Subject: Pool cleaning robot for next season

Hello,

We supply pool equipment to a large garden retail chain. They go through our range with us every autumn, and returns count against us in those talks. We need a cordless, tracked pool cleaning robot that lasts several seasons, and whose worn parts a dealer can change with common hand tools. We expect to sell 20,000 a year.

It cleans the floor, walls and waterline of private pools of up to 40 m² and 2 m depth, in chlorinated water and full sun. One charge must last 2.5 hours at an average of no more than 40 W. It should travel at 9 m/min or more and pump at least 10 m³ of water an hour. It must keep back leaves and sand down to 0.2 mm, and hold 1.4 litres or 1 kg of them. The owner empties it at the poolside without tools.

It may be at most 420 mm wide, 400 mm long and 280 mm high, and weigh 9 kg dry. People lift it out by hand while it is still full of water, so the handle must take 155 N upward. The electrics must meet IP68 at 2 m. It must stop by itself when it leaves the water, and a 12 mm test finger must not reach the pump's moving parts.

It has to charge from our existing lithium charger, which gives 25.2 V and 1.8 A through a keyed plug that fits a 13 mm socket with two 2 mm pins, 5 mm apart.

You have your own moulding and assembly, and the usual suppliers for machining, castings, sheet metal, extrusions, rubber, springs, foam, motors, electronics and finishing, so choose freely.

Please send us a proposal with your reasoning, and tell us plainly where it falls short.

Regards,
Purchasing, pool equipment

---

## What the pool and the owner ask

Three load cases matter: driving up a wall under water, standing 2 m deep, and being lifted out full with 155 N on the handle. The charger fixes the battery at six lithium cells in series, 21.6 V nominal. Two strings of 3 Ah cells give 6 Ah × 21.6 V = 130 Wh.

## Sinking at under 9 kg

| Choice | Taken | Alternative | Why it loses |
|---|---|---|---|
| Hull | flooded, with one dry motor box | sealed hull | a closed hull of 10 litres needs over 10 kg to sink; the limit is 9 kg |
| Pump outlet | axial, straight up | sideways | a sideways jet doesn't press the tracks to a wall |
| Filter | basket ahead of the pump | bag behind it | stones would pass blades that run 0.5 mm from their duct |
| Brush drive | geared to the wheels | own motor | one more sealed shaft, and only 3 W of the 40 W is left |

A steel ballast bar lies on the box's floor and a foam float sits higher on its rear wall. Weight low and lift high keep the robot upright. I estimate 1.2 N of weight under water. Each 100 g of error changes that by 1 N, so the trim must be tested.

## Staying on the wall

At 11.5 m³/h the jet pushes with ρQ²/A = 1000 × 0.00319² / 0.0022 = 4.6 N. Climbing at 0.17 m/s adds a drag of about ½ × 1000 × 0.17² × 0.09 = 1.3 N to the 1.2 N of weight. The tracks therefore need a friction coefficient near 0.55, which wet, slimy tiles may not give. At the waterline each 100 ml of robot above the surface adds 1 N, and that alone asks for (1.2 + 1.3 + 1) / 4.6 = 0.76. How much more thrust the pump must give has to be worked out.

The impeller has three blades of 45 mm pitch. At 2,800 rpm they advance 2.1 m/s through 2,100 mm², or 16 m³/h without slip. That leaves room for losses above the 10 m³/h asked.

## One sealed shaft for each track

Each side has one gearmotor of 130 rpm and 0.41 N m at 24 V. Its 19-tooth pinion drives an 86-tooth ring gear moulded inside the rear wheel. This gives 28.7 rpm and, after losses, 1.6 N m. At the track's mean radius of 74 mm that is 13.4 m/min and 22 N a side, far above the few newtons of weight and drag. The rest serves the brushes and obstacles. The controller holds the tracks to 10 m/min, since more speed adds drag on the wall. Different track speeds steer the robot.

At the 3.7 N m peak the tooth force is about 61 N. It acts outboard of the seals, so a plain bush at the box's neck takes the side load. With the teeth 33 mm and the bush 20.5 mm from the gearhead's front bearing, that is 61 × 33 / 20.5 = about 98 N. Without it the seals' lips would run on a deflecting shaft.

The track is an EPDM loop without a tensioner. It is moulded 1% short and stretched over the wheels. Lugs engage 36 teeth on each wheel, and their deep outer part runs against a step in the drum, which guides the track.

## Brushes that don't lift the tracks

Four rollers lie under the axles, each driven by a 15-tooth gear in its wheel's ring. At 10 m/min they turn at 123 rpm, so their tips move at 23 m/min, over twice the track's speed. If half the rated wheel torque reaches a side's two rollers, each tip pushes with about 2.4 N.

The blades end 0.2 mm above the tread, so the tracks carry the robot and keep their grip. The price is that they skim a hard, flat floor without pressing on it. If tests show that this leaves dirt behind, the skins need longer blades. Each soft skin is split along its length and sits on four dovetails, so it is changed with the roller in place.

## From the floor to the basket

The robot drives handle first. A funnel under the hull opens that way, and a soft scraper trails behind it. Water lifts a rubber flap, enters the basket and leaves through 180 micron mesh. The inside averages about 224 × 95 × 76 mm, or 1.6 litres. The basket lifts out under a hinged lid, and its floor drops open to empty it.

## Keeping 2 m of water out

The box holds motors, battery and main board. At 2 m the pressure is 0.2 bar, against 0.5 bar for the shaft seals, of which each shaft has two. A 3 mm cord in a 2.3 mm deep groove is squeezed by 23% under 20 screws. Water pressure pushes the cover onto it. A valve opens outward at 0.4 bar if the battery gases.

The pump motor hangs under the cover on an aluminium plate, which spreads its heat to the pumped water. Two electrodes sense water. In air, a comparator cuts all three motors without waiting for the controller.

## Lifting it out full

The grip is part of the deck, with two ribs under it. Taken as a beam between screws 118 mm apart under an 80 mm hand, it sees 77.5 × (59 − 20) = 3,000 N mm. With a section modulus of about 100 mm³ for the 3 mm roof and its ribs, that is roughly 30 MPa. That is a modest margin for ASA when a break drops the robot on someone's feet. The grip must rise to make room for deeper ribs and gloved fingers; at 200 mm³ the stress halves to 15 MPa. How far it rises, and how the deck and the hand opening follow it, has still to be worked out. Most of the pull goes through two hangers straight into the shell's rear wall, and by eight side screws into the chassis.

## Materials and processes

At 20,000 a year, moulds suit nearly every shaped piece.

| Pieces | Material | Process and what it asks |
|---|---|---|
| Chassis, shell, deck, lid, panels, wheel covers | ASA, for sun | injection moulded; even walls, draft, slides for side holes |
| Wheels, impeller | PP-GF30, stiff | injection moulded; gated at or beside the hub |
| Bushes, pinions, roller gears, hangers, latch | acetal, runs wet | injection moulded |
| Motor box and cover | PC-ABS | injection moulded; slides form the box's two seal necks |
| Roller cores; skins and scraper | ABS; TPE | injection moulded |
| Basket cage, floor, handle | PP | injection moulded, the cage onto its mesh |
| Tracks; box gasket | EPDM; silicone | pressed loops |
| Flaps | silicone | die cut |
| Axles | stainless steel 316 | turned |
| Motor brackets, strap; heat plate | galvanised steel; aluminium | stamped |

Motors, battery, seals, sockets, plugs and fasteners are bought.

## Leads, assembly and service

No lead crosses a moving joint. The charging socket and the controls reach the box through two M12 plugs with different coding, so they can't be swapped.

The chassis gets its rollers, axles and side panels first. The tested motor box is lowered in with its pinions, through slots open at the top. The shell follows with deck and lid, then wheels, tracks, covers and basket.

For service the wheel covers pull off. Holes in the wheels then reach the shell's screws. With its screw out, the outlet panel is pinched free from the basket's bay, and the impeller comes out upward.

## Check against the brief

| Target | Verdict |
|---|---|
| 420 × 400 × 280 mm | met: 373 over the wheel covers, 352 over the tracks, 251 over the socket's cap |
| 9 kg dry | met: 7.8 kg |
| 2.5 h at 40 W or less | to be tested: 130 × 0.93 / 40 = 3 h at the full 40 W, and 3.3 h at the estimated 37 W; 2.3 Ah cells would give 2.5 h at 37 W, with no reserve as they age; the price is that packs above 100 Wh ship under stricter rules |
| 40 m² pool | to be tested: 2.5 h × 10 m/min × 0.242 m of brush covers about 360 m², if the steering spreads it well |
| 9 m/min | met at 24 V: 13.4; to be tested under load when the battery is nearly empty at 18 V: in proportion it is 13.4 × 18 / 24 = 10, but a loaded motor loses more than that; gearmotors of 106 rpm would fall to 8.2 or less |
| 10 m³/h | to be tested |
| Sand of 0.2 mm | missed as drawn: the mesh is fine enough, but some water passes by it, through the unsealed lid and seams, the 0.3 mm of play round the basket's inlet and the open 5 mm air hole in the nose; lid, seams and inlet need soft seals, whose sections and closing forces have still to be worked out, and the nose hole needs a mesh; the two 6 mm air holes of the rear brushes' chamber go through the side plates, since in its roof they would let dirt into the hull |
| 1.4 litres, 1 kg | met: 1.6 litres; even if all 10 N hang on the floor's catch, its 4.6 × 0.8 mm barb sees only 2.7 MPa |
| Walls and waterline | to be tested with a clean basket, once the thrust for the waterline is settled; missed with 1 kg of sand, which weighs 6 N under water, more than the jet can hold, so the controller does the walls first, while the basket is empty; would that do for you? |
| 155 N lift | missed for now: at roughly 30 MPa the grip has too little margin; the higher grip then has to be tested |
| IP68 at 2 m | to be tested |
| Stops out of water | to be tested |
| 12 mm finger | met with the outlet panel in place: the widest gap is 7.6 mm in the grille and 8 mm under the duct, which also stops a child's test finger of 8.6 mm; with two rings instead of three the grille would leave about 10 mm, and the third costs about 6% of its open area; a screw holds the panel, since its snaps alone would let it come off by hand; a toddler's finger could still pass, so the manual forbids bathing while the robot runs |
| Emptied without tools | met: latch, basket and floor catch all work by hand |
| Wear parts with hand tools | met for tracks, wheels, brush skins, scraper and impeller; open for shaft seals and battery: after either the motor box needs a leak test, and the seals need a fitting sleeve, so a dealer's kit has to be worked out; could your dealers do that test? |
| Several seasons | to be tested: sun and chlorine on the plastics and rubber, wear of seals and gears, ageing of the battery |
| Charger | met for voltage, current and pins: 6 Ah at 1.8 A takes at least 3.3 h; missed for the key, which must be matched to your plug, so please send us one |

Two more weaknesses are my own trade-offs. The brushes end 59 mm inside the wheel covers, so a strip along each wall isn't brushed. Can you accept that strip? The handle leaves 22 mm for fingers, which is tight for gloves.

The model that follows doesn't have the higher grip, the added thrust for the waterline, the soft seals, the nose hole's mesh and the matched key yet, and I won't release it until it has them all.

design.py (build123d, millimetres) builds the pieces and their assembly, and ends with product, the parts list, where each made piece names the folder of its shop programs. Its other words: bodies: what moves as one, the first standing still; joins: how the copies of a body hold; joints: a tree, each at 0 in the pose drawn; after: joints that move first; holds_by: the pair that keeps a setting, or hand, or load; lifts_off: kept on by its weight, or free to be pulled out; stops: copies that meet at the end of a range; couples: gears, screws, belts and cables; followers: pushed along until they touch; rolls: how it runs on the floor; springs: their two ends; cables: drawn only; order: each copy with the way it comes from, and how far; show: about six seconds of the product at work; comes_out: pulls right out; along: threaded on before the wire is fixed; in_place: wound, tied or threaded where it sits; limbs: a latch, tab or flap that bends as part of its piece; carries: the load of its use; yearly: how many are made in a year; spec: the ratings, loads, sizes and flows of such a product; drives: what moves each axis; tools: tool points with their payload. Part 1 of 4:

FILE: design.py
"""Cordless tracked pool cleaner: two track drives, four brush rollers, an axial pump and a lift-out filter basket."""

from functools import cache
from math import acos, atan2, cos, degrees, hypot, pi, radians, sin, tan

from build123d import *


# x runs across the robot, y from the lid's hinge (front) to the carrying handle (rear), z up from the floor.
WALL, TAB, BOARD_T = 3, 2.5, 1.6  # walls, screw tabs, circuit boards
DRAFT, SEAT_DRAFT, SHUT_OFF = 0.7, 0.55, 3.5  # the last at edges along which a mould's halves slide shut
COVE, ROOT, THIN_ROOT = 1.5, 1, 0.5  # radius of inside corners between walls, at the roots of ribs and bosses, and where room is short
AXLE_Y, AXLE_Z = 94, 82
HULL_X = 143.5  # half width of the hull
FLOOR_Z = 14  # ground clearance
SPLIT_Z = 87  # seam between chassis and body shell
NOSE_Y = 169.5
HOOD_START = 87  # slope of the hood line at the seam
HOOD_ARCS = [(90, 30), (170, 30), (210, 15), (720, 11.5)]  # radius and turn, from the nose to the rear
DECK_X, DECK_FRONT = 131, -30
PRESS = 0.08  # interference of what is pressed into a moulding
SEAM = 0.4  # gap between neighbouring covers
PUMP_Y = 11

# Each wheel has a ring gear inside; a pinion drives the rear one, and all four drive a brush roller
MODULE, RING_TEETH, PINION_TEETH, ROLLER_TEETH = 1.5, 86, 19, 15
BACKLASH = 0.4
ROLLER_ANGLE = 12  # the rollers lie this far outward from plumb under the axles
PINION_Y = AXLE_Y - MODULE * (RING_TEETH - PINION_TEETH) / 2
ROLLER_Y = AXLE_Y + MODULE * (RING_TEETH - ROLLER_TEETH) / 2 * sin(radians(ROLLER_ANGLE))
ROLLER_Z = AXLE_Z - MODULE * (RING_TEETH - ROLLER_TEETH) / 2 * cos(radians(ROLLER_ANGLE))

# Tapping screws ST2.9 and ST3.5: pilot hole, boss, clearance hole
ST29 = dict(pilot=2.3, boss=6.2, clear=3.3)
ST35 = dict(pilot=2.8, boss=7.4, clear=3.9)

SIDES = (1, -1)
UP, DOWN = (0, 0, 1), (0, 0, -1)
CUT, KEEP = Mode.SUBTRACT, Mode.INTERSECT


# ---------------------------------------------------------------- shared features


def polar(radius, angle, centre=(0, 0)):
    return centre[0] + radius * cos(radians(angle)), centre[1] + radius * sin(radians(angle))


def lean(height, draft=DRAFT):
    return height * tan(radians(draft))


def block(x0, x1, y0, y1, z0, z1, draft=0, r=0):
    """A pad with these sizes at z0 that narrows by its draft toward z1."""
    (x0, x1), (y0, y1), less = sorted((x0, x1)), sorted((y0, y1)), lean(abs(z1 - z0), draft)

    def plan(inset):
        with BuildSketch() as sketch:
            with Locations(((x0 + x1) / 2, (y0 + y1) / 2)):
                size = (x1 - x0 - 2 * inset, y1 - y0 - 2 * inset)
                RectangleRounded(*size, max(r - inset, 0.3)) if r else Rectangle(*size)
        return sketch.sketch.face()

    return blend((z0, plan(0)), (z1, plan(less))) if draft else upright(plan(0), z0, z1)


def peg(at, along, d, length, draft=DRAFT):
    """A round boss or core pin, d across at its start, that narrows by its draft."""
    plane = Plane(at, z_dir=along)
    return Solid.make_cone(d / 2, d / 2 - lean(length, draft), length, plane) if draft else Solid.make_cylinder(d / 2, length, plane)


def boss(tip, inward, screw, length):
    """A screw boss, from its tip to its root."""
    return peg(tip, inward, screw["boss"], length, -DRAFT)


def rooted_boss(d, height):
    """A boss whose round root runs out into the wall that it stands on."""
    r, sunk = d / 2, -0.05
    return turned([(0, -0.5), (r + ROOT + 0.5, -0.5), (r + ROOT + 0.5, sunk), (r, sunk, ROOT), (r - lean(height), height), (0, height)])


def corners(body, inside=True):
    """The edges at which its faces meet sharply: the inside corners, or the outside ones."""
    sides = {}
    for face in body.faces():
        for edge in face.edges():
            sides.setdefault(edge, []).append(face.normal_at(edge @ 0.5))
    turns = {edge: normals[0].cross(normals[1]).dot(edge % 0.5) for edge, normals in sides.items() if len(normals) == 2}
    return ShapeList(edge for edge, turn in turns.items() if (-turn if inside else turn) > sin(radians(45)))


def roots(body, axis, level):
    """The inside corners at the foot of all that stands on a wall's face."""
    return corners(body).filter_by(lambda edge: all(abs((edge @ k).dot(axis.direction) - level) < 0.001 for k in (0, 0.3, 0.6)))


def pilot(mouth, inward, screw, depth):
    """The cored hole for a tapping screw, with its lead-in."""
    r = screw["pilot"] / 2
    return Plane(mouth, z_dir=inward) * turned([(0, 0), (r + 0.5, 0), (r + 0.05, 0.6), (r - 0.07, depth), (0, depth)])


def cored_seat(mouth, inward, d, depth):
    """A cored seat, d across at its mouth, with its lead-in."""
    return Plane(mouth, z_dir=inward) * turned([(0, 0), (d / 2 + 0.5, 0), (d / 2 - lean(0.6, SEAT_DRAFT), 0.6), (d / 2 - lean(depth, SEAT_DRAFT), depth), (0, depth)])


def bush_keys(d, play=0.0):
    """The two keys that keep a pressed bush from turning, down from its seat's mouth; with play, their keyways."""
    return block(-d / 2 - 0.9 - play, d / 2 + 0.9 + play, -1.2 - play, 1.2 + play, 0, -2.8 - play) - peg((0, 0, 0), DOWN, d - 1, 3, 0)


def turned(profile):
    """A body of revolution about z from points (radius, height)."""
    with BuildPart() as body:
        with BuildSketch(Plane.XZ):
            add(outline(profile))
        revolve(axis=Axis.Z)
    return body.part


def outline(points):
    """A face through corners (u, v), or (u, v, radius) where the corner is round."""
    with BuildSketch() as face:
        with BuildLine():
            Polyline([p[:2] for p in points], close=True)
        make_face()
        for u, v, radius in (p for p in points if len(p) == 3):
            fillet(face.vertices().sort_by_distance((u, v, 0))[0], radius)
    flat = face.sketch.face()
    return flat if flat.normal_at().Z > 0 else -flat


def both_sides(points):
    """The corners of a symmetric outline from those of its right half."""
    return [*points, *((-p[0], *p[1:]) for p in reversed(points) if p[0])]


def across(profile, x0, x1):
    """A side profile (y, z), drawn out across the robot."""
    face = profile if isinstance(profile, Face) else outline(profile)
    return Solid.extrude(Plane.YZ.offset(x0) * face, (x1 - x0, 0, 0))


def lengthwise(profile, y0, y1):
    """A front profile (x, z), drawn out along the robot."""
    return Solid.extrude(Plane.XZ.offset(-y0) * outline(profile), (0, y1 - y0, 0))


def upright(plan, z0, z1):
    """A plan outline (x, y), drawn out upward."""
    face = plan if isinstance(plan, Face) else outline(plan)
    return Solid.extrude(Pos(0, 0, z0) * face, (0, 0, z1 - z0))


def blend(*sections, ruled=True):
    """A loft through (height, outline) sections."""
    return Solid.make_loft([Pos(0, 0, z) * (s if isinstance(s, Face) else outline(s)).outer_wire() for z, s in sections], ruled)


def pair(solid):
    return [solid, solid.mirror(Plane.YZ)]


def hood_point(slope, out=0):
    """The point (y, z) of the hood line where it has this slope, moved outward by out."""
    y, z, now = -NOSE_Y, SPLIT_Z, HOOD_START
    for k, (radius, turn) in enumerate(HOOD_ARCS):
        end = slope if k == len(HOOD_ARCS) - 1 else max(slope, now - turn)
        centre = polar(radius, now - 90, (y, z))
        (y, z), now = polar(radius, end + 90, centre), end
        if end == slope:
            break
    return polar(out, slope + 90, (y, z))


def hood_z(y):
    """Height of the hood line."""
    low, high = -2, HOOD_START
    for _ in range(40):
        middle = (low + high) / 2
        low, high = (middle, high) if hood_point(middle)[0] > y else (low, middle)
    return hood_point(low)[1]


def hood(depth, half=150):
    """All that lies deeper than this under the hood line."""
    slopes = [HOOD_START - sum(turn for _, turn in HOOD_ARCS[:k]) for k in range(len(HOOD_ARCS) + 1)]
    slopes[0] += 2
    first, last = hood_point(slopes[0], -depth), hood_point(slopes[-1], -depth)
    with BuildSketch() as side:
        with BuildLine():
            for a, b in zip(slopes, slopes[1:]):
                ThreePointArc(*(hood_point(s, -depth) for s in (a, (a + b) / 2, b)))
            Polyline(last, (200, last[1]), (200, 60), (first[0], 60), first)
        make_face()
    return across(side.sketch.face(), -half, half)


# ---------------------------------------------------------------- body shell

# Height, half width, rear corner's y, its radius, and how far the rear wall bulges at the middle
CHEEK_ROWS = [(80, 142.8, 170, 6, 0.4), (118, 142.4, 162, 9, 1.5), (152, 141.6, 146, 14, 4), (184, 139.6, 124, 20, 7), (210, 137, 102, 23, 10), (232, 134, 80, 24, 13)]
CHEEK_TAPER = 12  # the cheeks close in toward the nose
ARCH_R, ARCH_REAR, ARCH_EDGE = 81, 72, 3.5
LEDGE_X, LEDGE_END_Z, LEDGE_DEPTH = 126, 118, 5.2
DECK_CORNER_Y, DECK_CORNER_R, DECK_REAR = 83, 20, 96
HINGE = (-165.5, 91)  # y, z
HINGE_PIN = 3
LID_OPEN = 124
LID_TAIL = [(0.5, -4), (4.5, -24), (8.5, -24), (12, -2), (12.4, 45)]  # behind and above the hinge
STOP_Y = (HINGE[0] + 13, HINGE[0] + 15.8)  # the ribs that the tails meet
ACCESS_R, ACCESS_HOLES = 37, 10  # the shell's screws are reached through holes in the wheels
SHELL_SCREWS = [polar(ACCESS_R, angle, (y, AXLE_Z)) for y in (-AXLE_Y, AXLE_Y) for angle in (144, 36)]  # y, z on each side
DECK_SCREWS = [(120.5, -14, 200), (120.5, 58, 210)]  # x, y and z of the boss's tip on each side
LINER_SCREW = (59, 80, 222)
AXLE_BOSS_D, SEAL_BOSS_D, HANGER_HALF, SPOT_FACE = 22, 23, 10, 0.05


def cheeks(depth):
    """The body's sides and rear wall, this far under the outside."""
    sections = []
    for k, (z, x, y, r, bulge) in enumerate(CHEEK_ROWS):
        below, above = CHEEK_ROWS[max(k - 1, 0)], CHEEK_ROWS[min(k + 1, len(CHEEK_ROWS) - 1)]
        x, r = x - depth, r - depth * 0.8
        y -= depth * hypot(1, (above[2] - below[2]) / (above[0] - below[0]))
        with BuildSketch() as plan:
            with BuildLine():
                for s in SIDES:
                    TangentArc((s * x, 0), (s * (x - CHEEK_TAPER), -190), tangent=(0, -1))
                    Line((s * x, 0), (s * x, y))
                ThreePointArc((x, y), (0, y + bulge), (-x, y))
                Line((x - CHEEK_TAPER, -190), (CHEEK_TAPER - x, -190))
            make_face()
            fillet(plan.vertices().group_by(Axis.Y)[-1], r)
        sections.append((z, plan.sketch.face()))
    return blend(*sections, ruled=False)


def arch_x(z):
    return HULL_X - lean(z - SPLIT_Z)


def arches(depth):
    """The flares behind the tracks."""
    with BuildPart() as flare:
        with BuildSketch(Plane.YZ.offset(120)):
            with Locations(((ARCH_REAR - AXLE_Y) / 2, AXLE_Z)):
                SlotCenterToCenter(AXLE_Y + ARCH_REAR, 2 * (ARCH_R - depth))
        extrude(amount=HULL_X - depth - 120)
        fillet(flare.faces().sort_by(Axis.X)[-1].edges(), ARCH_EDGE - depth * 0.8)
    return pair(flare.part.rotate(Axis((HULL_X, 0, SPLIT_Z), (0, 1, 0)), -DRAFT))


@cache
def shell_body(depth, top_depth):
    """The shell's outside, or the room in it."""
    with BuildPart() as flares:
        add(arches(depth))
        add(hood(depth), mode=KEEP)
    with BuildPart() as body:
        add(cheeks(depth))
        add(hood(top_depth), mode=KEEP)
        ledge = block(-DECK_X - 2.2, DECK_X + 2.2, -200, 200, LEDGE_END_Z, 240, -DRAFT) - hood(top_depth)
        add(flares.part - ledge if depth else flares.part)
    return body.part


def deck_plan(grow, front):
    """The outline of deck and lid from above."""
    x, y = DECK_X + grow, DECK_CORNER_Y + grow
    with BuildSketch() as plan:
        with BuildLine():
            ThreePointArc((x, y), (0, DECK_REAR + grow), (-x, y))
            Polyline((-x, y), (-x, front), (x, front), (x, y))
        make_face()
        fillet(plan.vertices().group_by(Axis.Y)[-1], DECK_CORNER_R + grow)
    return plan.sketch.face()


@cache
def shell_rebate():
    """The step in which lid and deck lie."""
    with BuildPart() as step:
        add(upright(deck_plan(SEAM, -200), 80, 240))
        add(hood(WALL + 0.1), mode=CUT)
    return step.part


def lid_stop():
    """A rib under the ledge, whose lower edge the tail of the open lid lies on."""
    (ya, za), (yb, zb) = (polar(hypot(*p), degrees(atan2(p[1], p[0])) + LID_OPEN, HINGE) for p in LID_TAIL[2:4])
    edge = [(y, za + 0.02 + (y - ya) * (zb - za) / (yb - ya)) for y in STOP_Y]
    with BuildPart() as rib:
        add(across([*edge, (STOP_Y[1] + 0.3, 140), (STOP_Y[0] - 0.3, 140)], LEDGE_X - 2, HULL_X - 2))
        add(block(LEDGE_X + 0.3, 150, -160, -140, 108, 141, -DRAFT), mode=KEEP)
        add(hood(WALL - 1), mode=KEEP)
        add(shell_rebate(), mode=CUT)
    return rib.part


def handle_hanger():
    """Takes the handle's pull from the deck's boss straight into the rear wall."""
    x, y, z = LINER_SCREW
    under = z - TAB - WALL
    with BuildPart() as hanger:
        add([across([(y - 5, under + WALL), (y - 5, under), (125, under - 24), (125, under + WALL)], x + u - 2, x + u + 2) & block(x + u - 0.8, x + u + 0.8, 70, 130, under - 25, z, -DRAFT) for u in (-4.6, 4.6)])
        add(block(x - 6, x + 6, y - 5, y + 10, under, under + WALL))
        add(cheeks(WALL / 2), mode=KEEP)
        add(peg((x, y, under), UP, ST29["clear"], WALL, 0), mode=CUT)
    return hanger.part


def over_hanger(x, y, z):
    """The room that widens upward from the seat of a deck screw."""
    return block(x - 5, LEDGE_X + WALL, y - HANGER_HALF, y + HANGER_HALF, z, 240, -SHUT_OFF)


@cache
def make_body_shell():
    with BuildPart() as shell:
        add(shell_body(0, 0))
        with BuildPart(mode=CUT):
            add(shell_body(WALL, LEDGE_DEPTH))
            add(pair(block(DECK_X, HULL_X - 1, HINGE[0] - 8, HINGE[0] + 3.5, 80, 125, DRAFT)), mode=CUT)  # hinge lugs
        split(bisect_by=Plane.XY.offset(SPLIT_Z), keep=Keep.TOP)
        add(shell_rebate(), mode=CUT)
        add(block(-DECK_X - SEAM, DECK_X + SEAM, -200, STOP_Y[0] - 0.2, 80, 240, -SEAT_DRAFT), mode=CUT)
        add(pair(lid_stop()))
        add(upright(deck_plan(LEDGE_X - DECK_X, -200), 80, 240), mode=CUT)
        add(pair(handle_hanger()))
        add(liner_body(-0.3, 240), mode=CUT)  # the handle's tunnel leaves through the rear wall
        for x, y, z in DECK_SCREWS:  # hangers for the deck's screws
            leg = (block(LEDGE_X, LEDGE_X + WALL, y - 20, y + 20, z, 230, -DRAFT) - block(0, LEDGE_X, y - 20, y + 20, z, 230, -DRAFT)) & over_hanger(x, y, z)
            add(pair(block(x - 5, LEDGE_X + WALL, y - HANGER_HALF, y + HANGER_HALF, z - WALL, z)))
            add(pair(leg & hood(WALL + 1)))
        add(shell_holes(), mode=CUT)
        for x, y, z in DECK_SCREWS:
            add(pair(peg((x, y, z), DOWN, ST35["clear"], WALL, 0)), mode=CUT)
        add(shell_notches(), mode=CUT)
    return shell.part


def shell_notches():
    """Room for the bosses of the axles and the drive shafts."""
    return [notch for y, d in ((-AXLE_Y, AXLE_BOSS_D), (PINION_Y, SEAL_BOSS_D), (AXLE_Y, AXLE_BOSS_D)) for notch in pair(peg((130, y, AXLE_Z), (1, 0, 0), d + 1.6, 20, 0))]


def shell_holes():
    """Side holes: the screws to the chassis with their spot faces, and the lid's pins."""
    holes = [peg((150, *HINGE), (-1, 0, 0), HINGE_PIN - 0.08, 150 - DECK_X, 0)]
    for y, z in SHELL_SCREWS:
        seat = arch_x(z) - SPOT_FACE
        holes.append(Plane((0, y, z), z_dir=(1, 0, 0)) * turned([(0, 139), (ST35["clear"] / 2, 139), (ST35["clear"] / 2, seat), (4, seat), (4, 150), (0, 150)]))
    return [copy for hole in holes for copy in pair(hole)]


# ---------------------------------------------------------------- deck, outlet panel and handle liner

# y, crown of the shoulders, half width of the raised band, its lift at the edge and at the middle
DECK_ROWS = [(-34, 0.5, 79, 0.6, 1), (-10, 1.2, 78, 2, 3.5), (14, 2, 76.5, 4, 7), (38, 2.6, 75, 6.5, 11), (60, 2.8, 73, 8.5, 15), (80, 2.2, 71, 7.5, 14.5), (99, 0.2, 69, 0.6, 2)]
BAND_BLEND = 10
RECESS_Z, RECESS_BLEND = 204, 2
RECESS_FLOOR = [(70, -50), (45, 55, 4)]
RECESS_TOP, RECESS_FLARE = 250, (24, 16)  # spread of the side walls and of the rear wall up to that height
WINDOW = [(41, 56.6), (50.3, 63.6), (46, 66.6)]  # plan of the opening into the handle's tunnel
SILL = [(40.8, 206.2), (48.6, 223)]  # its lower edge from the front, a land 1 mm wide
WINDOW_R = 6
DUCT_HOLE, GRIP_Z = 61, 230.6
GRIP_RIBS, GRIP_RIB_X, GRIP_RIB_WALL = [(73.5, 229), (86.5, 228)], 64, 1.6  # y and lower edge of the ribs under the grip, their half length and thickness
KEEPER_X, KEEPER_FRONT, KEEPER_Z = (49, 56), -31.5, 193
APRON_X, APRON_Z, FLANGE_Z = 46, 187, 199
SOCKET, SOCKET_PAD = (-98, 31, 222), 33  # centre and height of the socket's pad, and its size
SOCKET_BARREL, SOCKET_FLAT = 22, 10.3
BUTTON = (94, 39, 217.5)  # centre and floor of the button's well
SELECTOR = (98, 65, 228)  # centre and top of the selector's plinth
SELECTOR_TRAVEL = 4
PLINTH_WALL, DETENT_Y, DETENT_NOTCH = 2.1, -6.4, (3.8, 1.1)  # the ball's place from the selector's stem; width and depth of a notch
# The outlet panel hangs on two snap legs and a screw from above. With the screw out and the legs pinched from the basket's bay, it comes off, and the impeller comes out upward
OUTLET_LEG_X, OUTLET_LEG_Y, OUTLET_CATCH_Z, OUTLET_BARB = (39.3, 41.1), (-3, 7), 190, 0.9
OUTLET_BARB_Z = OUTLET_CATCH_Z - 0.25  # room for the barbs to click in
PANEL_SCREW, PANEL_SEAT = (38, -18), 3  # x, y of the outlet panel's screw, and the thickness under its head
POD_SCREWS, POD_TOP = [(96, 16), (74, 62)], 207


@cache
def deck_body(depth):
    """The deck's outside, or what lies this far under it."""
    edge, sections = DECK_X + 4 + depth, []
    for y, crown, band, lift, middle in DECK_ROWS:
        base, foot = hood_z(y) - depth, band + BAND_BLEND
        shoulder = lambda x: (x, base + crown * (1 - ((x - 70) / (DECK_X - 70)) ** 2))
        top = shoulder(foot)[1] + lift
        with BuildSketch() as section:
            with BuildLine():
                for s in SIDES:
                    ThreePointArc(*((s * x, z) for x, z in map(shoulder, (edge, (edge + foot) / 2, foot))))
                    ThreePointArc((s * foot, top - lift), (s * (band + foot) / 2, top - 0.68 * lift), (s * band, top))
                ThreePointArc((band, top), (0, top - lift + middle), (-band, top))
                Polyline(shoulder(edge), (edge, 180 - depth), (-edge, 180 - depth), (-edge, shoulder(edge)[1]))
            make_face()
        sections.append(Plane.XZ.offset(-y) * section.sketch.face().outer_wire())
    with BuildPart() as body:
        add(Solid.make_loft(sections))
        (x0, y0), (x1, y1, r) = RECESS_FLOOR
        side, rear = RECESS_FLARE
        with BuildPart(mode=Mode.PRIVATE) as recess:
            add(blend((RECESS_Z - depth, both_sides([(x0 + depth * 0.6, y0), (x1 + depth * 0.6, y1 + depth * 0.7, r + depth)])),
                      (RECESS_TOP - depth, both_sides([(x0 + side + depth * 0.6, y0), (x1 + side + depth * 0.6, y1 + rear + depth * 0.7, r + 3 + depth)]))))
            fillet(recess.edges().group_by(Axis.Z)[0].sort_by(Axis.Y)[1:], COVE + depth)
        add(recess.part, mode=CUT)
        fillet([edge for edge in body.edges(Select.NEW) if edge.center().Z > RECESS_Z + 2 and edge.center().Y > DECK_FRONT], COVE if depth else RECESS_BLEND)
        x, y, z = SOCKET
        add(peg((x, y, z - depth), DOWN, SOCKET_PAD - depth, 12, -8))
        add(peg((x, y, z - depth), UP, SOCKET_PAD + 2 * depth, 15, -8), mode=CUT)
        x, y, z = BUTTON
        add(peg((x, y, z - depth), UP, 22.5 + 1.6 * depth, 18, -20), mode=CUT)
        x, y, z = SELECTOR
        rim = depth * PLINTH_WALL / WALL
        add(block(x - 17 + rim, x + 17 - rim, y - 11.5 + rim, y + 11.5 - rim, z - depth, z - 12, -12, 6 - rim))
    return body.part


def window_plan(grow):
    """The window's corners are round on the recess's sloping wall, and so flattened from above."""
    slope = RECESS_FLARE[1] / hypot(RECESS_FLARE[1], RECESS_TOP - RECESS_Z)
    middle = (WINDOW[0][1] + WINDOW[-1][1]) / 2
    corners = [(x + grow, y / slope + (grow if y > middle else -grow) / slope, WINDOW_R) for x, y in WINDOW]
    return outline(both_sides(corners)).transform_geometry(Matrix([[1, 0, 0, 0], [0, slope, 0, 0], [0, 0, 1, 0]]))


def deck_openings():
    """Holes that go right through the deck."""
    x, y, _ = SELECTOR
    (x0, x1), (y0, y1) = OUTLET_LEG_X, OUTLET_LEG_Y
    socket = peg((*SOCKET[:2], 212), UP, SOCKET_BARREL + 0.4, 12, 0) & block(-140, SOCKET[0] + SOCKET_FLAT + 0.2, 0, 60, 212, 224)
    return [blend((195, window_plan(-0.3)), (245, window_plan(0.3))), peg((0, PUMP_Y, 195), UP, DUCT_HOLE, 12, 0), socket, peg((*BUTTON[:2], 210), UP, 20.6, 12, 0),
            block(x - 5 - SELECTOR_TRAVEL, x + 5 + SELECTOR_TRAVEL, y - 4.2, y + 4.2, 220, 232), *pair(block(x0 - OUTLET_BARB - 0.3, x1 + 0.1, y0 - 0.2, y1 + 0.2, RECESS_Z, OUTLET_CATCH_Z - 1, -SEAT_DRAFT))]


def grip_edge():
    """Blunts the wall's edge under the grip."""
    x, y = WINDOW[-1]
    return lengthwise(both_sides([(x + 5.5, 220), (x + 5, GRIP_Z, WINDOW_R)]), y - 4, y + 4) & across([(y - 3, 220), (y + 4, 220), (y + 4, GRIP_Z + 1), (y - 1.6, GRIP_Z + 1)], -60, 60)


def grip_ribs(play=0.0):
    """Stiffen the grip and give the fingers round edges; with play, their notches in the liner."""
    x, half, ribs = GRIP_RIB_X, GRIP_RIB_WALL / 2 + play, []
    for y, z in GRIP_RIBS:
        with BuildPart() as rib:
            add(block(-x, x, y - half, y + half, z - play, 242, -SEAT_DRAFT, half - 0.05))
            fillet(rib.edges().group_by(Axis.Z)[0], half - 0.2)
        ribs.append(rib.part)
    return ribs


def window_sill():
    """Blunts the wall's edge below and beside the opening."""
    low, (x, z) = SILL
    return lengthwise(both_sides([(*low, WINDOW_R), (x, z), (x + 0.1, z + 5)]), RECESS_FLOOR[1][1] - 1, WINDOW[1][1])


def detent_notches():
    """Under the plinth, one for each of the selector's three places."""
    (x, y, z), (wide, deep) = SELECTOR, DETENT_NOTCH
    notch = Solid.extrude(Plane.XZ.offset(-y) * outline([(-wide / 2, 0), (wide / 2, 0), (0, deep)]), (0, DETENT_Y - 2, 0))
    return [Pos(x + k * SELECTOR_TRAVEL, 0, z - WALL) * notch for k in (-1, 0, 1)]


def deck_bosses():
    """Tip and screw of each boss under the deck."""
    return [*(((s * x, y, z), ST35) for x, y, z in DECK_SCREWS for s in SIDES), *(((s * LINER_SCREW[0], *LINER_SCREW[1:]), ST29) for s in SIDES), *(((x, y, POD_TOP), ST29) for x, y in POD_SCREWS)]


@cache
def make_deck():
    with BuildPart() as room:
        add(deck_body(WALL), clean=False)
        flanges = [block(x0, x1, DECK_FRONT + 0.6, DECK_FRONT + 2.8, z, z + 22, -DRAFT) for x0, x1, z in ((-APRON_X, APRON_X, APRON_Z), (60, LEDGE_X - 1, FLANGE_Z), (-60, 1 - LEDGE_X, FLANGE_Z))]
        add([*flanges, *grip_ribs(), boss((*PANEL_SCREW, RECESS_Z - 9), UP, ST29, 12), *(boss(tip, UP, screw, 30) for tip, screw in deck_bosses())], mode=CUT, clean=False)
    with BuildPart() as deck:
        add(deck_body(0))
        add(room.part, mode=CUT)
        add(upright(deck_plan(0, DECK_FRONT), 170, 250), mode=KEEP)
        with BuildPart() as keeper:  # the latch's hooks catch under these
            add(block(*KEEPER_X, KEEPER_FRONT, KEEPER_FRONT + 3.5, RECESS_Z - 0.5, KEEPER_Z, DRAFT))
            front = keeper.edges().filter_by(Axis.X).sort_by(Axis.Y)[:2].sort_by(Axis.Z)
            fillet(front[0], 2.2)
            fillet(keeper.edges().filter_by(Axis.X).sort_by(Axis.Y)[0], 1.4)
            mirror(about=Plane.YZ)
        add(pair(block(OUTLET_LEG_X[1], OUTLET_LEG_X[1] + 2.5, *OUTLET_LEG_Y, RECESS_Z - WALL, OUTLET_CATCH_Z, SEAT_DRAFT)))  # the outlet panel's barbs catch under these
        add([*deck_openings(), *detent_notches()], mode=CUT)
        add([grip_edge(), window_sill()], mode=CUT)
        fillet(corners(deck).filter_by_position(Axis.Y, DECK_FRONT + 2.5, DECK_FRONT + 3.5), ROOT)  # behind the apron and the flanges
        fillet(corners(deck).filter_by(lambda edge: abs(edge.center().X) < GRIP_RIB_X + 1 and any(abs(edge.center().Y - y) < GRIP_RIB_WALL for y, _ in GRIP_RIBS)), WALL / 4)  # round the grip's ribs
        add([pilot(tip, UP, screw, max(hood_z(tip[1]) - tip[2] - 1.8, 9)) for tip, screw in deck_bosses()], mode=CUT)
        add(pilot((*PANEL_SCREW, RECESS_Z), DOWN, ST29, 7.5), mode=CUT)
    return deck.part


PANEL_SLOPE, PANEL_WALL, PANEL_BLEND = 11.5, 2.2, 1.2
PANEL_TOP = Plane((0, PUMP_Y, 217.5), x_dir=(1, 0, 0), z_dir=(0, -sin(radians(PANEL_SLOPE)), cos(radians(PANEL_SLOPE))))
GRILLE_R, GRILLE_BORE, GRILLE_RINGS, GRILLE_SPOKES, GRILLE_BAR = 32, 28, (4.6, 12.6, 20.7), 6, 1.6  # gaps too narrow for a child's finger


def panel_body(depth):
    with BuildPart() as body:
        add(blend((RECESS_Z - depth, both_sides([(56 - depth, DECK_FRONT + depth), (43 - depth, 39 - depth, 4 - depth)])),
                  (228, both_sides([(48 - depth, DECK_FRONT + 3 + depth), (37 - depth, 27 - depth, 4 - depth)]))))
        add(peg((0, PUMP_Y, RECESS_Z - depth), UP, 2 * (GRILLE_R + 0.9 - depth), 30, 1))
        split(bisect_by=PANEL_TOP.offset(-depth), keep=Keep.BOTTOM)
        if not depth:
            fillet([edge for edge in body.faces().filter_by(PANEL_TOP)[0].edges() if edge.center().Y < PUMP_Y + GRILLE_R / 2], PANEL_BLEND)
    return body.part


def outlet_leg():
    (x0, x1), (y0, y1), z = OUTLET_LEG_X, OUTLET_LEG_Y, OUTLET_BARB_Z
    out = x1 + OUTLET_BARB
    side = outline([(x0 + 0.35, z - 6), (x1 - 0.3, z - 6), (out, z - 1.5), (out, z), (x1, z), (x1, RECESS_Z), (out, RECESS_Z), (out + 0.15, 218), (x0 - 0.05, 218)])
    return Solid.extrude(Plane.XZ.offset(-y1 - 1) * side, (0, y0 - y1 - 2, 0)) & (block(0, 60, y0, y1, RECESS_Z, z - 6, SEAT_DRAFT) + block(0, 60, y0, y1, RECESS_Z, 218, -SEAT_DRAFT))


@cache
def make_outlet_panel():
    axis = (0, PUMP_Y, RECESS_Z)
    with BuildPart() as panel:
        add(panel_body(0))
        with BuildPart(mode=CUT):
            add(panel_body(PANEL_WALL))
            add([*pair(outlet_leg()), peg((*PANEL_SCREW, RECESS_Z - 3), UP, 9.6, 14, -DRAFT)], mode=CUT)
        add(pair(outlet_leg() & block(0, 60, -20, 20, 170, RECESS_Z + 1)))
        add([peg((*PANEL_SCREW, RECESS_Z - 1), UP, ST29["clear"], PANEL_SEAT + 2, 0), peg((*PANEL_SCREW, RECESS_Z + PANEL_SEAT), UP, 6.4, 12, -DRAFT)], mode=CUT)  # well of its screw
        with BuildPart() as rim:
            add(peg(axis, UP, 2 * GRILLE_R + 0.8, 30, 1))
            split(bisect_by=PANEL_TOP.offset(3.5), keep=Keep.BOTTOM)
            fillet(rim.faces().sort_by(Axis.Z)[-1].edges(), 2)
            split(bisect_by=PANEL_TOP.offset(-1.2), keep=Keep.TOP)
        add(peg(axis, UP, 2 * GRILLE_BORE + 0.8, 30), mode=CUT)
        with BuildPart():
            with BuildSketch(Plane(axis)):
                for radius in reversed(GRILLE_RINGS):
                    Circle(radius + GRILLE_BAR / 2)
                    Circle(radius - GRILLE_BAR / 2, mode=CUT)
                with PolarLocations((GRILLE_RINGS[0] + GRILLE_BORE + 1) / 2, GRILLE_SPOKES, 90):
                    Rectangle(GRILLE_BORE + 1 - GRILLE_RINGS[0], GRILLE_BAR)
            extrude(amount=30)
            split(bisect_by=PANEL_TOP.offset(3.2), keep=Keep.BOTTOM)
            split(bisect_by=PANEL_TOP.offset(0.3), keep=Keep.TOP)
    return panel.part


LINER_WALL, LINER_KNEE, LINER_TAB_X = 2.2, 221, 63.5
# Side view of its upper edge, which follows the deck closely so that the pump draws little water here
LINER_EDGE = [(58.9, 200), (58.9, 205), (69.5, 234), (76, 233.7), (82, 232.2), (88, 229.6), (93.5, 226.4), (94, 200)]
# y, floor height, half width of the floor, half width at the knee
LINER_ROWS = [(50, 205, 42, 53), (80, 207, 37, 47), (132, 186, 46, 55)]


def liner_body(depth, top):
    """The tunnel under the carrying handle: its outside less this depth."""
    sections = []
    for y, z, floor, knee in LINER_ROWS:
        flare = lean(top - LINER_KNEE, 1) * (1 if depth else -1)
        section = outline(both_sides([(floor + 1.2 - depth * 0.55, z - LINER_WALL + depth, 6 - depth), (knee + LINER_WALL - depth, LINER_KNEE), (knee + LINER_WALL - depth + flare, top)]))
        sections.append(Plane.XZ.offset(-y) * section.outer_wire())
    return Solid.make_loft(sections, ruled=True)


@cache
def make_handle_liner():
    x, y, z = LINER_SCREW
    with BuildPart() as liner:
        add(liner_body(0, 240))
        add(pair(block(x - 12, LINER_TAB_X, y - 5, y + 5, z - TAB, z)))
        add(liner_body(LINER_WALL, 242), mode=CUT)
        with BuildPart(mode=KEEP):  # it ends under the deck and flush with the rear wall
            add(cheeks(0))
            add(block(-80, 80, 50, 140, 180, 222))
            split(bisect_by=Plane.XZ.offset(-DECK_REAR + 6), keep=Keep.BOTTOM)
            add(cheeks(0), mode=KEEP)
            add(hood(0.2), mode=KEEP)
            add(across(LINER_EDGE, -80, 80))
            add(block(-37, 37, WINDOW[0][1] + SEAM, 60, 200, 206))
        add(grip_ribs(SEAM), mode=CUT)
        add(pair(peg((x, y, z), DOWN, ST29["clear"], 3, 0)), mode=CUT)
    return liner.part


# ---------------------------------------------------------------- lid and latch, drawn shut

LID_WALL, LID_FOOT, LID_CURL = 3, 86.6, 5.8  # the foot is rounded about the hinge and stays close to the nose
# Slope of the hood line, x of the groove's outer edge, bottom and inner edge, its depth, lift of the shoulder and of the middle
LID_ROWS = [(91, 92, 89, 86, 0, 0, 0), (82, 92, 89, 86, 0, 0, 0), (73, 91.5, 88.5, 85.5, 0, 0, 0), (64, 91, 88, 85, 0.2, 0, 0), (55, 90, 85.5, 81, 1.8, 0.1, 0), (47, 88, 82, 76, 3.2, 0.3, -0.1), (39, 85, 77.5, 70, 4.3, 0.5, -0.4),
            (31, 81.5, 72.5, 64, 5.2, 0.6, -0.8), (23, 78, 67.5, 58.5, 5.9, 0.7, -1.2), (15, 75, 63.5, 55, 6.4, 0.8, -1.5), (10, 73, 61, 52.5, 6.6, 0.8, -1.6)]
LID_X = DECK_X - 0.3  # 1.4 mm of play between the cheeks, since mouldings this wide scatter by 0.6 each
LID_FLANGE_X, LID_FLANGE_DEPTH = 123, 13
KNUCKLE = [(HINGE[0] - 8, 80), (HINGE[0] + 3.2, 80), (HINGE[0] + 3.2 + lean(45, SHUT_OFF), 125), (HINGE[0] - 8, 125)]  # side view
TAIL_X, PIN_WAY = (125.2, 129), 25  # the hinge pins can be drawn inward along a groove
POCKET_Z, POCKET_X, POCKET_FRONT = 188, 56, -70  # the finger scoop leaves 15 mm under the paddle's edge
POCKET_RIBS = (-26, 0, 26)
FOOT_BAND, NOTCH_X = (104, 0.6), 14  # top and depth of the flat band inside the foot; half width of its notch
LATCH_PIVOT, LATCH_TILT, LATCH_LIFT = (-40, 200.5), 5, 25
LATCH_ARM_X = (50.5, 54.5)
CARRIER_SCREW = (43, -40)


@cache
def lid_body(depth):
    """The lid's outside, or what lies this far under it."""
    sections = []
    for slope, outer, bottom, inner, deep, shoulder, middle in LID_ROWS:
        spread = depth * min(deep, 4) / 16
        half = [(DECK_X + 4 + depth, -35 - 4 * depth), (DECK_X + 4 + depth, -depth), (outer + spread, shoulder - depth), (bottom + 1 + spread, -deep - depth), (bottom - 1 - spread, -deep - depth), (inner - spread, middle - depth)]
        sections.append(Wire.make_polygon([(x, *hood_point(slope, out)) for x, out in both_sides(half)]))
    with BuildPart() as body:
        add(Solid.make_loft(sections))
        x = POCKET_X + depth
        add(blend((POCKET_Z - depth, both_sides([(x, -15), (x, POCKET_FRONT - depth / 4, 8 + depth)])), (216 - depth, both_sides([(x + 3, -15), (x + 3, POCKET_FRONT - 60 - depth / 4, 12 + depth)]))), mode=CUT)  # finger scoop
    return body.part


def lid_notch():
    """In the middle of the lid's foot, where the basket's catch passes."""
    edge = [polar(reach, 270 - LID_OPEN, HINGE) for reach in (10, -10)]  # upright when the lid is open
    return across([*edge, (edge[1][0], 80), (edge[0][0] - 2, 80)], -20, 20) & block(-NOTCH_X, NOTCH_X, -180, -150, 80, 100, SHUT_OFF)


def lid_slots():
    """Ways for the latch's hooks and the screws of its carrier."""
    x0, x1 = LATCH_ARM_X
    return [*pair(block(x0 - 0.5, x1 + 0.5, -52, -20, 180, POCKET_Z + 1)), *pair(peg((*CARRIER_SCREW, 180), UP, ST29["clear"], 10, 0))]


@cache
def make_lid():
    rear, behind = DECK_FRONT - SEAM, HINGE[0] + LID_TAIL[3][0]
    tail = across([(HINGE[0] + y, HINGE[1] + z) for y, z in (*LID_TAIL, (-8, 45), (-8, -4))], 120, 135) & block(*TAIL_X, -190, -140, 66, 140, -SEAT_DRAFT)
    with BuildPart() as flange:  # stiffens the edges and lies inside the shell's ledge
        add(block(LID_FLANGE_X - 0.75, LID_FLANGE_X + 0.75, -190, rear - 2, 80, 220, -0.55))
        add(hood(LID_FLANGE_DEPTH), mode=CUT)
        add(block(POCKET_X + 1.5, LID_FLANGE_X, rear - 4.2, rear - 2.2, hood_z(rear) - LID_FLANGE_DEPTH - 2, 220, -DRAFT))
        add(block(LID_FLANGE_X, TAIL_X[0] + 1, -190, behind, 117, 140, -SEAT_DRAFT))
        add(across([(-190, 80), (behind + 6, 80), (behind + 6, 122), (behind - 3, 118), (behind - 3.3, 140), (-190, 140)], 100, 140), mode=CUT)
        add(across(KNUCKLE, TAIL_X[1] - 1, 140))
        add(tail)
        mirror(about=Plane.YZ)
    with BuildPart() as lid:
        add(lid_body(0))
        with BuildPart(mode=CUT):
            add(lid_body(LID_WALL))
            add(hood(LID_WALL - FOOT_BAND[1]) & block(2 - LID_FLANGE_X, LID_FLANGE_X - 2, -190, -150, 80, FOOT_BAND[0], SEAT_DRAFT))
            add(flange.part, mode=CUT)
        add(block(-LID_X, LID_X, -190, rear, LID_FOOT, 230) + peg((-LID_X, *HINGE), (1, 0, 0), 2 * LID_CURL, 2 * LID_X, 0), mode=KEEP)
        add(pair(tail & block(0, 140, HINGE[0], -140, 60, HINGE[1])))
        add(pair(block(KEEPER_X[0] - 1, POCKET_X + 5, rear - 2.4, 0, 180, 220)), mode=CUT)  # room for the deck's keepers
        add(lid_notch(), mode=CUT)
        under = POCKET_Z - LID_WALL
        gusset = across([(-58, under + 1), (-34, under + 1), (-34, under), (-40, under - 6), (-42, under - 6), (-58, under)], -60, 60)  # under the latch
        add([gusset & block(x - 0.9, x + 0.9, -60, -30, under + 1, under - 6, DRAFT) for x in POCKET_RIBS])
        add([across([(-55.5, POCKET_Z), (-48.4, POCKET_Z), (-48.5, POCKET_Z + 6), (-49.5, POCKET_Z + 6)], -60, 60) & block(x - 1, x + 1, -60, -40, POCKET_Z, POCKET_Z + 6, DRAFT) for x in POCKET_RIBS])
        fillet(roots(lid, Axis.Z, under).filter_by(lambda edge: edge.length > 20), ROOT)
        add(lid_slots(), mode=CUT)
        add(pair(peg((DECK_X, *HINGE), (-1, 0, 0), HINGE_PIN + 0.25, PIN_WAY, 0)), mode=CUT)
        fillet(corners(lid).filter_by(lambda edge: edge.length > 100 and abs(edge.center().X) > POCKET_X), ROOT)  # along the flanges
        fillet(corners(lid).filter_by(lambda edge: edge.length > 40).filter_by_position(Axis.Y, rear - 5, rear - 4), THIN_ROOT)
        fillet(corners(lid).filter_by(lambda edge: edge.length > 25 and abs(abs(edge.center().X) - TAIL_X[0]) < 1), COVE)  # the tails carry the open lid
    return lid.part


PADDLE_UNDER, PADDLE_THICK, PADDLE_FRONT = 4.2, 3.2, -19
HOOK_R, HOOK_TIP, SKIRT_X = (14.5, 18.5), -19, 39


def paddle_plane(height, tilt=LATCH_TILT):
    return Plane((0, 0, 0), x_dir=(1, 0, 0), z_dir=(0, -sin(radians(tilt)), cos(radians(tilt)))).offset(height)


def in_paddle(y, up):
    """A point of the side view this far above the paddle's underside."""
    return y, (PADDLE_UNDER + up) / cos(radians(LATCH_TILT)) + y * tan(radians(LATCH_TILT))


@cache
def make_latch():
    """About its pivot."""
    x0, x1 = LATCH_ARM_X
    inner, outer = HOOK_R
    with BuildPart() as latch:
        with BuildSketch(Plane.XY.offset(-10)) as plan:
            with BuildLine():
                Polyline((x1 + 1.5, -9), (x1 + 1.5, 5.6), (-x1 - 1.5, 5.6), (-x1 - 1.5, -9))
                ThreePointArc((-x1 - 1.5, -9), (0, PADDLE_FRONT), (x1 + 1.5, -9))
            make_face()
            fillet(plan.vertices(), 2)
        extrude(amount=25)
        split(bisect_by=paddle_plane(PADDLE_UNDER + PADDLE_THICK), keep=Keep.BOTTOM)
        chamfer(latch.faces().sort_by(Axis.Z)[-1].edges(), 1)
        split(bisect_by=paddle_plane(PADDLE_UNDER), keep=Keep.TOP)
        with BuildPart():
            with BuildSketch(Plane.YZ.offset(x0)):
                with BuildLine():
                    ThreePointArc(polar(inner, HOOK_TIP - 6), polar(inner, -55), polar(inner, -82))
                    Polyline(polar(inner, -82), (1, -8), (4, 0), in_paddle(4, 1.4), in_paddle(-9, 1.4), (-8.5, -1), (-4, -4), (-4, -8), polar(outer, -98))
                    ThreePointArc(polar(outer, -98), polar(outer, -60), polar(outer, HOOK_TIP - 12))
                    Polyline(polar(outer, HOOK_TIP - 12), polar(inner + 0.8, HOOK_TIP), polar(inner, HOOK_TIP - 6))
                make_face()
            extrude(amount=x1 - x0)
            add(block(-x0, x0, -30, 30, 8, -25, -DRAFT), mode=CUT)
            mirror(about=Plane.YZ)
        add(across([in_paddle(3.7, 0.6), in_paddle(5.5, 0.6), (7.9, -5), (6.2, -5)], -SKIRT_X, SKIRT_X))  # skirt that hides the spring
        add(pair(across([in_paddle(5, 0.5), in_paddle(5.5, 0.5), (8.5, 0), (8.6, -5), (7, -5)], 24.4, 25.6)))
        add(peg((-60, 0, 0), (1, 0, 0), HINGE_PIN + 0.25, 120, 0), mode=CUT)
    return latch.part


# ---------------------------------------------------------------- tracks, wheels and their covers
# These pieces lie with z along the axle, from the wheel's inboard face outward.

WHEEL_X = 145.5
TRACK_WIDTH = 34.5
BAND_R, BAND_THICK, TREAD_R = 72.3, 3.7, 82
WHEEL_TEETH, STRAIGHT_PITCHES = 36, 14.5
TRACK_Y = AXLE_Y - 2  # the track, 80 Shore A, is moulded 1% short and stretched over the wheels, with 12 N in each run
LUG_R, LUG_SPAN = 69.4, (3, 24.5)
DRUM_R, DRUM_WIDTH, WHEEL_FLANGE = 69, 25, 2.5
STEP_R, STEP_Z, LUG_PLAY = 64, 16, 0.5  # beside the ring gear the drum steps down; there the lugs are deep, and covers and filler panel guide them
WEB = (15.8, 19)
COVER_R, COVER_BASE, COVER_RIM, COVER_CROWN, COVER_WALL = 71, 25.5, 37, 41, 2.8
PETALS, PETAL_FLOOR = 5, 32.5
# Recesses: height of the floor, then half of the outline (radius, across) at the floor and at the top
PETAL = (PETAL_FLOOR, [(24, 0), (26, 6), (32, 11.5), (41, 14.5), (50, 12), (56.5, 6.5), (57, 0)], [(9, 0), (13, 5), (25, 13), (42, 20), (53, 17), (61.5, 9.5), (62.2, 0)])
WEDGE = (35.5, [(41, 0), (42, 0.7), (47, 1.6), (52, 2.6), (55.5, 3.2), (55.7, 0)], [(27, 0), (29, 1.2), (41, 3), (53, 5.5), (60, 7), (60.4, 0)])
LEG_R, LEG_WIDTH, BARB, LEG_CATCH = 30, 9, 0.8, (WEB[0] - 0.85, WEB[1] + 0.05)  # the barbs have a ramp both ways, and about 60 N pulls a cover off


def track_stations():
    """Place of each rib: its wheel's centre or a point between the wheels, and the way outward."""
    turn, pitch = WHEEL_TEETH // 2, 2 * TRACK_Y / STRAIGHT_PITCHES
    for k in range(int(2 * (turn + STRAIGHT_PITCHES))):
        side, k = (1, k) if k < turn + STRAIGHT_PITCHES else (-1, k - turn - STRAIGHT_PITCHES)
        yield Pos(side * (TRACK_Y - max(k - turn, 0) * pitch), 0) * Rot(0, 0, min(k, turn) * 360 / WHEEL_TEETH - side * 90)


@cache
def make_track():
    with BuildPart() as rib:
        add(upright([(BAND_R + 2, -2.2), (TREAD_R, -1.1), (TREAD_R, 1.1), (BAND_R + 2, 2.2)], 0, TRACK_WIDTH))
        with BuildSketch(Plane.XZ):
            add(outline([(70, 0), (TREAD_R, 0, 1.5), (TREAD_R, TRACK_WIDTH, 4), (70, TRACK_WIDTH)]))
        extrude(amount=3, both=True, mode=KEEP)
        add(upright([(LUG_R, -3), (BAND_R + 1, -4), (BAND_R + 1, 4), (LUG_R, 3)], *LUG_SPAN))
        add(upright([(STEP_R + LUG_PLAY, -2.2), (LUG_R, -3), (LUG_R, 3), (STEP_R + LUG_PLAY, 2.2)], STEP_Z + LUG_PLAY, LUG_SPAN[1]))
    with BuildPart() as track:
        with BuildSketch():
            SlotCenterToCenter(2 * TRACK_Y, 2 * (BAND_R + BAND_THICK))
            SlotCenterToCenter(2 * TRACK_Y, 2 * BAND_R, mode=CUT)
        extrude(amount=TRACK_WIDTH)
        with Locations(*track_stations()):
            add(rib.part)
    return track.part


@cache
def cover_body(depth):
    """The wheel cover's outside, or what lies this far under it."""
    r, rim, crown = COVER_R - depth, COVER_RIM - depth, COVER_CROWN - depth
    with BuildPart() as body:
        with BuildSketch(Plane.XZ) as section:
            with BuildLine():
                TangentArc((0, crown), (r - 0.4, rim), tangent=(1, 0))
                Polyline((r - 0.4, rim), (r, COVER_BASE - depth), (0, COVER_BASE - depth), (0, crown))
            make_face()
            fillet(section.vertices().sort_by_distance((r, rim, 0))[0], 5 - depth)
        revolve(axis=Axis.Z)
        petal, wedge = (blend((floor - depth, lobe(low, depth * 0.6)), (COVER_CROWN + 0.5 - depth, lobe(high, depth * 0.6))) for floor, low, high in (PETAL, WEDGE))
        with PolarLocations(0, PETALS):
            add(petal, mode=CUT)
        with PolarLocations(0, PETALS, 180 / PETALS):
            add(wedge, mode=CUT)
    return body.part

def lobe(half, grow):
    """A smooth outline, symmetric about its first axis and cut off by an arc at its outer end; grown all round."""
    ring, end = [Vector(p) for p in (*half, *((u, -v) for u, v in reversed(half[1:-1])))], len(half) - 1
    ways = [((ring[(k + 1) % len(ring)] - p).normalized() + (p - ring[k - 1]).normalized()).normalized() for k, p in enumerate(ring)]
    points = [p + Vector(-w.Y, w.X) * grow for p, w in zip(ring, ways)]
    return Face(Wire([Edge.make_spline([*points[end + 1:], *points[:end]]), Edge.make_three_point_arc(*points[end - 1:end + 2])]))


def sector(profile, width):
    """A piece of a ring, this wide at the snap legs' radius."""
    angle = degrees(width / LEG_R)
    return Solid.revolve(Plane.XZ * outline(profile), angle, Axis.Z).rotate(Axis.Z, -angle / 2)


def leg_waist():
    """Where a snap leg passes through the wheel's web."""
    low, high = LEG_CATCH
    return [(LEG_R + BARB, low), (LEG_R - 0.1, low + BARB + 0.1), (LEG_R - 0.1, high)]


@cache
def make_wheel_cover():
    low, high = LEG_CATCH
    leg = [(LEG_R - 1.8, low - 3), (LEG_R - 0.5, low - 3), (LEG_R + BARB, low - 0.4), *leg_waist(), (LEG_R + BARB, high),
           (LEG_R + BARB + 0.15, PETAL_FLOOR - 1), (LEG_R - 2.05, PETAL_FLOOR - 1)]
    with BuildPart() as cover:
        add(cover_body(0))
        add(cover_body(COVER_WALL), mode=CUT)
        with PolarLocations(0, PETALS):
            add(sector(leg, LEG_WIDTH + 2) & block(20, 40, 0.2 - LEG_WIDTH / 2, LEG_WIDTH / 2 - 0.2, low - 4, PETAL_FLOOR, -SEAT_DRAFT))  # snap legs
    return cover.part


FILLER_X, FILLER_FACE, FILLER_HALF, FILLER_GAP_R, FILLER_WALL = 170.5, 181, 69.2, 74.5, 3
FILLER_SCREWS, FILLER_BOSS_X = (38, 72), 160  # heights


def filler_body(depth):
    """The waisted panel between the wheels, with z from the robot's middle outward."""
    def waist(radius):
        with BuildSketch() as face:
            Rectangle(2 * AXLE_Y - 68, 2 * FILLER_HALF + 1 - 2 * depth)
            with GridLocations(2 * AXLE_Y, 0, 2, 1):
                Circle(radius, mode=CUT)
        return face.sketch.face()

    with BuildPart() as crown:
        add(blend((FILLER_X, waist(FILLER_GAP_R + 4.5 + depth)), (FILLER_FACE + 1, waist(FILLER_GAP_R + 9.5 + depth * 0.6))))
        add(Solid.make_cylinder(900 - depth, 200, Plane((-100, 0, FILLER_FACE - 900), z_dir=(1, 0, 0))), mode=KEEP)
    with BuildPart() as body:
        add(blend((FILLER_X - depth, waist(FILLER_GAP_R + depth)), (FILLER_FACE - 5 - depth, waist(FILLER_GAP_R + 0.3 + depth))))
        add(crown.part)
        add(block(depth - 59, 59 - depth, depth - FILLER_HALF, FILLER_HALF - depth, FILLER_X, FILLER_FACE + 1, 2), mode=KEEP)
    return body.part


@cache
def make_filler_panel():
    with BuildPart() as panel:
        add(filler_body(0))
        add(filler_body(FILLER_WALL), mode=CUT)
        for z in FILLER_SCREWS:
            add(boss((0, z - AXLE_Z, FILLER_BOSS_X), UP, ST35, FILLER_FACE - FILLER_BOSS_X - 1.8))
            add(pilot((0, z - AXLE_Z, FILLER_BOSS_X), UP, ST35, 17), mode=CUT)
    return panel.part


# ---------------------------------------------------------------- filter basket

BASKET_X, BASKET_Y, BASKET_Z, BASKET_R, BASKET_WALL = 115, (-159.5, -58.5), 70, 14, 2.5
BASKET_SLOPE = 38
BASKET_TOP = Plane((0, -109.5, 148.5), x_dir=(1, 0, 0), z_dir=(0, -sin(radians(BASKET_SLOPE)), cos(radians(BASKET_SLOPE))))
WINDOW_COLUMNS, WINDOW_ROWS = [(2.3, 43.7), (54.5, 104)], [(-152.5, -114.2), (-100.2, -66.6)]
WALL_COLUMNS, WINDOW_SILL = [(3, 46), (52, 98)], 80
POST = (48.5, -107.5, 150.5)  # seat of each of the handle's posts
HANDLE_Z, HANDLE_THICK = 166.5, 4
EYELET, EYELET_HOLE = (49.3, 45.5), (8.9, 1.8)  # across and up the slope; diameter and depth
CATCH_Z, CATCH_X, CATCH_THICK = 85, 10, 2.8  # barb of the floor's catch; half width and thickness of its tab
CATCH_LIP, CATCH_BEND = (2.6, 6), 5  # the thumb lip stands so far out and above the barb; degrees that free the barb
FLOOR_HINGE, FLOOR_PIN, KNUCKLE_R, FLOOR_OPEN = (-58.1, 64.3), 2.5, 2.9, 93.4  # y, z of the floor's two pins
LUG_X, KNUCKLE_X = (88, 92), (92.3, 100)  # on the cage and on the floor
FOOT_Z, FOOT_X = 56, 85  # the basket stands on four wedges, which also lead it past the lid's foot and the motor box


def basket_top_z(y):
    return BASKET_TOP.origin.Z + (y - BASKET_TOP.origin.Y) * tan(radians(BASKET_SLOPE))


@cache
def basket_body(depth):
    with BuildPart() as body:
        add(block(depth - BASKET_X, BASKET_X - depth, BASKET_Y[0] + depth, BASKET_Y[1] - depth, BASKET_Z, 200, 1, BASKET_R - depth))
        split(bisect_by=BASKET_TOP.offset(-depth), keep=Keep.BOTTOM)
        if not depth:
            fillet(body.faces().sort_by(Axis.Z)[-1].edges(), 3)
    return body.part


def wall_windows():
    """Windows of the front, rear, right and left wall, each as the side core that forms them."""
    front, rear = BASKET_Y
    spans = [(s * a, s * b) for a, b in WALL_COLUMNS for s in SIDES]
    middle, low, high = (front + rear) / 2, front + BASKET_R + 2, rear - BASKET_R - 2
    eave = lambda y: basket_top_z(y) - 12
    side = [across([(a, WINDOW_SILL), (b, WINDOW_SILL), (b, eave(b)), (a, eave(a))], BASKET_X - 5, BASKET_X + 30) for a, b in ((low, middle - 3), (middle + 3, high))]
    return [[block(a, b, front - 30, front + 4, WINDOW_SILL, basket_top_z(front) - 6) for a, b in spans],
            [block(a, b, rear - 5, rear + 30, z0, z1) for a, b in spans for z0, z1 in ((WINDOW_SILL, 124), (130, 174))], side, [s.mirror(Plane.YZ) for s in side]]


def top_windows():
    cuts = []
    for row, (y0, y1) in enumerate(WINDOW_ROWS):
        for column, (x0, x1) in enumerate(WINDOW_COLUMNS):
            corners = [(x0, y0, 1), (x1, y0, 7 if column and not row else 1), (x1, y1, 7 if column and row else 1), (x0, y1, 1)]
            cuts += pair(upright(corners, 100, 200))
    return cuts


def basket_barb():
    y, z, half = BASKET_Y[0], CATCH_Z, WALL_COLUMNS[0][0]
    return across([(y + 1, z - 3), (y + 0.3, z - 3), (y - 1.1, z - 0.4), (y - 1.1, z), (y + 1, z)], -half, half)


def hinge_lug():
    """On the cage's rear wall, and braced to its corner post; its wedge is a foot, and the open floor hangs against it."""
    (y, z), r, inner = FLOOR_HINGE, KNUCKLE_R, BASKET_Y[1] - BASKET_WALL
    lower = across([(inner, BASKET_Z), (inner + 0.2, FOOT_Z), (inner + 1.4, FOOT_Z), (y + r - 0.1, z - 1), (y + r, BASKET_Z)], 0, BASKET_X) & block(*LUG_X, -70, -50, BASKET_Z, FOOT_Z, SEAT_DRAFT)
    return lower + across([(inner + 1, BASKET_Z), (y + r, BASKET_Z), (inner + 1, WINDOW_SILL - 1)], LUG_X[0], KNUCKLE_X[1])


def post_wells():
    """For the heads of the handle's screws."""
    return pair(peg((*POST[:2], POST[2] - TAB), DOWN, 9.6, 12, -1))


def eyelet_plane(s):
    return Plane(BASKET_TOP.from_local_coords((s * EYELET[0], EYELET[1], 2.4)), z_dir=BASKET_TOP.z_dir)


@cache
def moulded_cage():
    x, y, z = POST
    with BuildPart() as cage:
        add(basket_body(0))
        add(basket_body(BASKET_WALL), mode=CUT)
        add(top_windows(), mode=CUT)
        for cores in wall_windows():
            add(cores, mode=CUT)
        with BuildPart():  # seats of the handle's posts
            add(pair(peg((x, y, z), DOWN, 15, 12, -1)))
            split(bisect_by=BASKET_TOP.offset(-1), keep=Keep.TOP)
            add(pair(peg((x, y, z - TAB), UP, 14.6, 9, -1) & basket_body(0.5)))
        add(pair(peg((x, y, z), UP, 12.4, 12, -2)), mode=CUT)
        add(post_wells(), mode=CUT)
        add(pair(peg((x, y, z), DOWN, ST35["clear"], 3, 0)), mode=CUT)
        for s in SIDES:
            pad = eyelet_plane(s) * peg((0, 0, 0), DOWN, 12.5, 6, 0) + Solid.extrude(eyelet_plane(s) * Face(Wire.make_circle(6.2)), (0, 0, -8))
            add(pad - basket_body(BASKET_WALL))
        add([basket_barb(), *pair(hinge_lug())])
    return cage.part


@cache
def make_basket_cage():
    with BuildPart() as cage:
        add(moulded_cage())
        r, depth = EYELET_HOLE[0] / 2, EYELET_HOLE[1]
        add([eyelet_plane(s) * turned([(0, 0), (r, 0), (r, -depth), (0, -depth - lean(r, 31))]) for s in SIDES], mode=CUT)
        add(pair(peg((LUG_X[0], *FLOOR_HINGE), (1, 0, 0), FLOOR_PIN + 0.2, LUG_X[1] - LUG_X[0], 0)), mode=CUT)
    return cage.part


@cache
def make_basket_handle():
    """From the middle between its posts' feet."""
    x, _, z = POST
    high = HANDLE_Z - z
    with BuildPart() as handle:
        with BuildSketch(Plane.XY.offset(high - HANDLE_THICK)):
            SlotOverall(2 * x + 15, 14.5)
        extrude(amount=HANDLE_THICK, taper=2)
        fillet(handle.edges().group_by(Axis.Z)[-1], 1.5)
        add(pair(peg((x, 0, 0), UP, 11, high - 3.5, -1)))
        add(pair(pilot((x, 0, 0), UP, ST35, high - 2.5)), mode=CUT)
    return handle.part


FLOOR_SHEET = 2.5
INLET_X, INLET_Y, COLLAR_Z = 78, (-86, -68), 76
FLAP_SCREWS = [(x, -96) for x in (-60, 0, 60)]
MESH, FLAP = 0.3, 1
SPIGOT = 10  # the shut lid keeps it in the intake
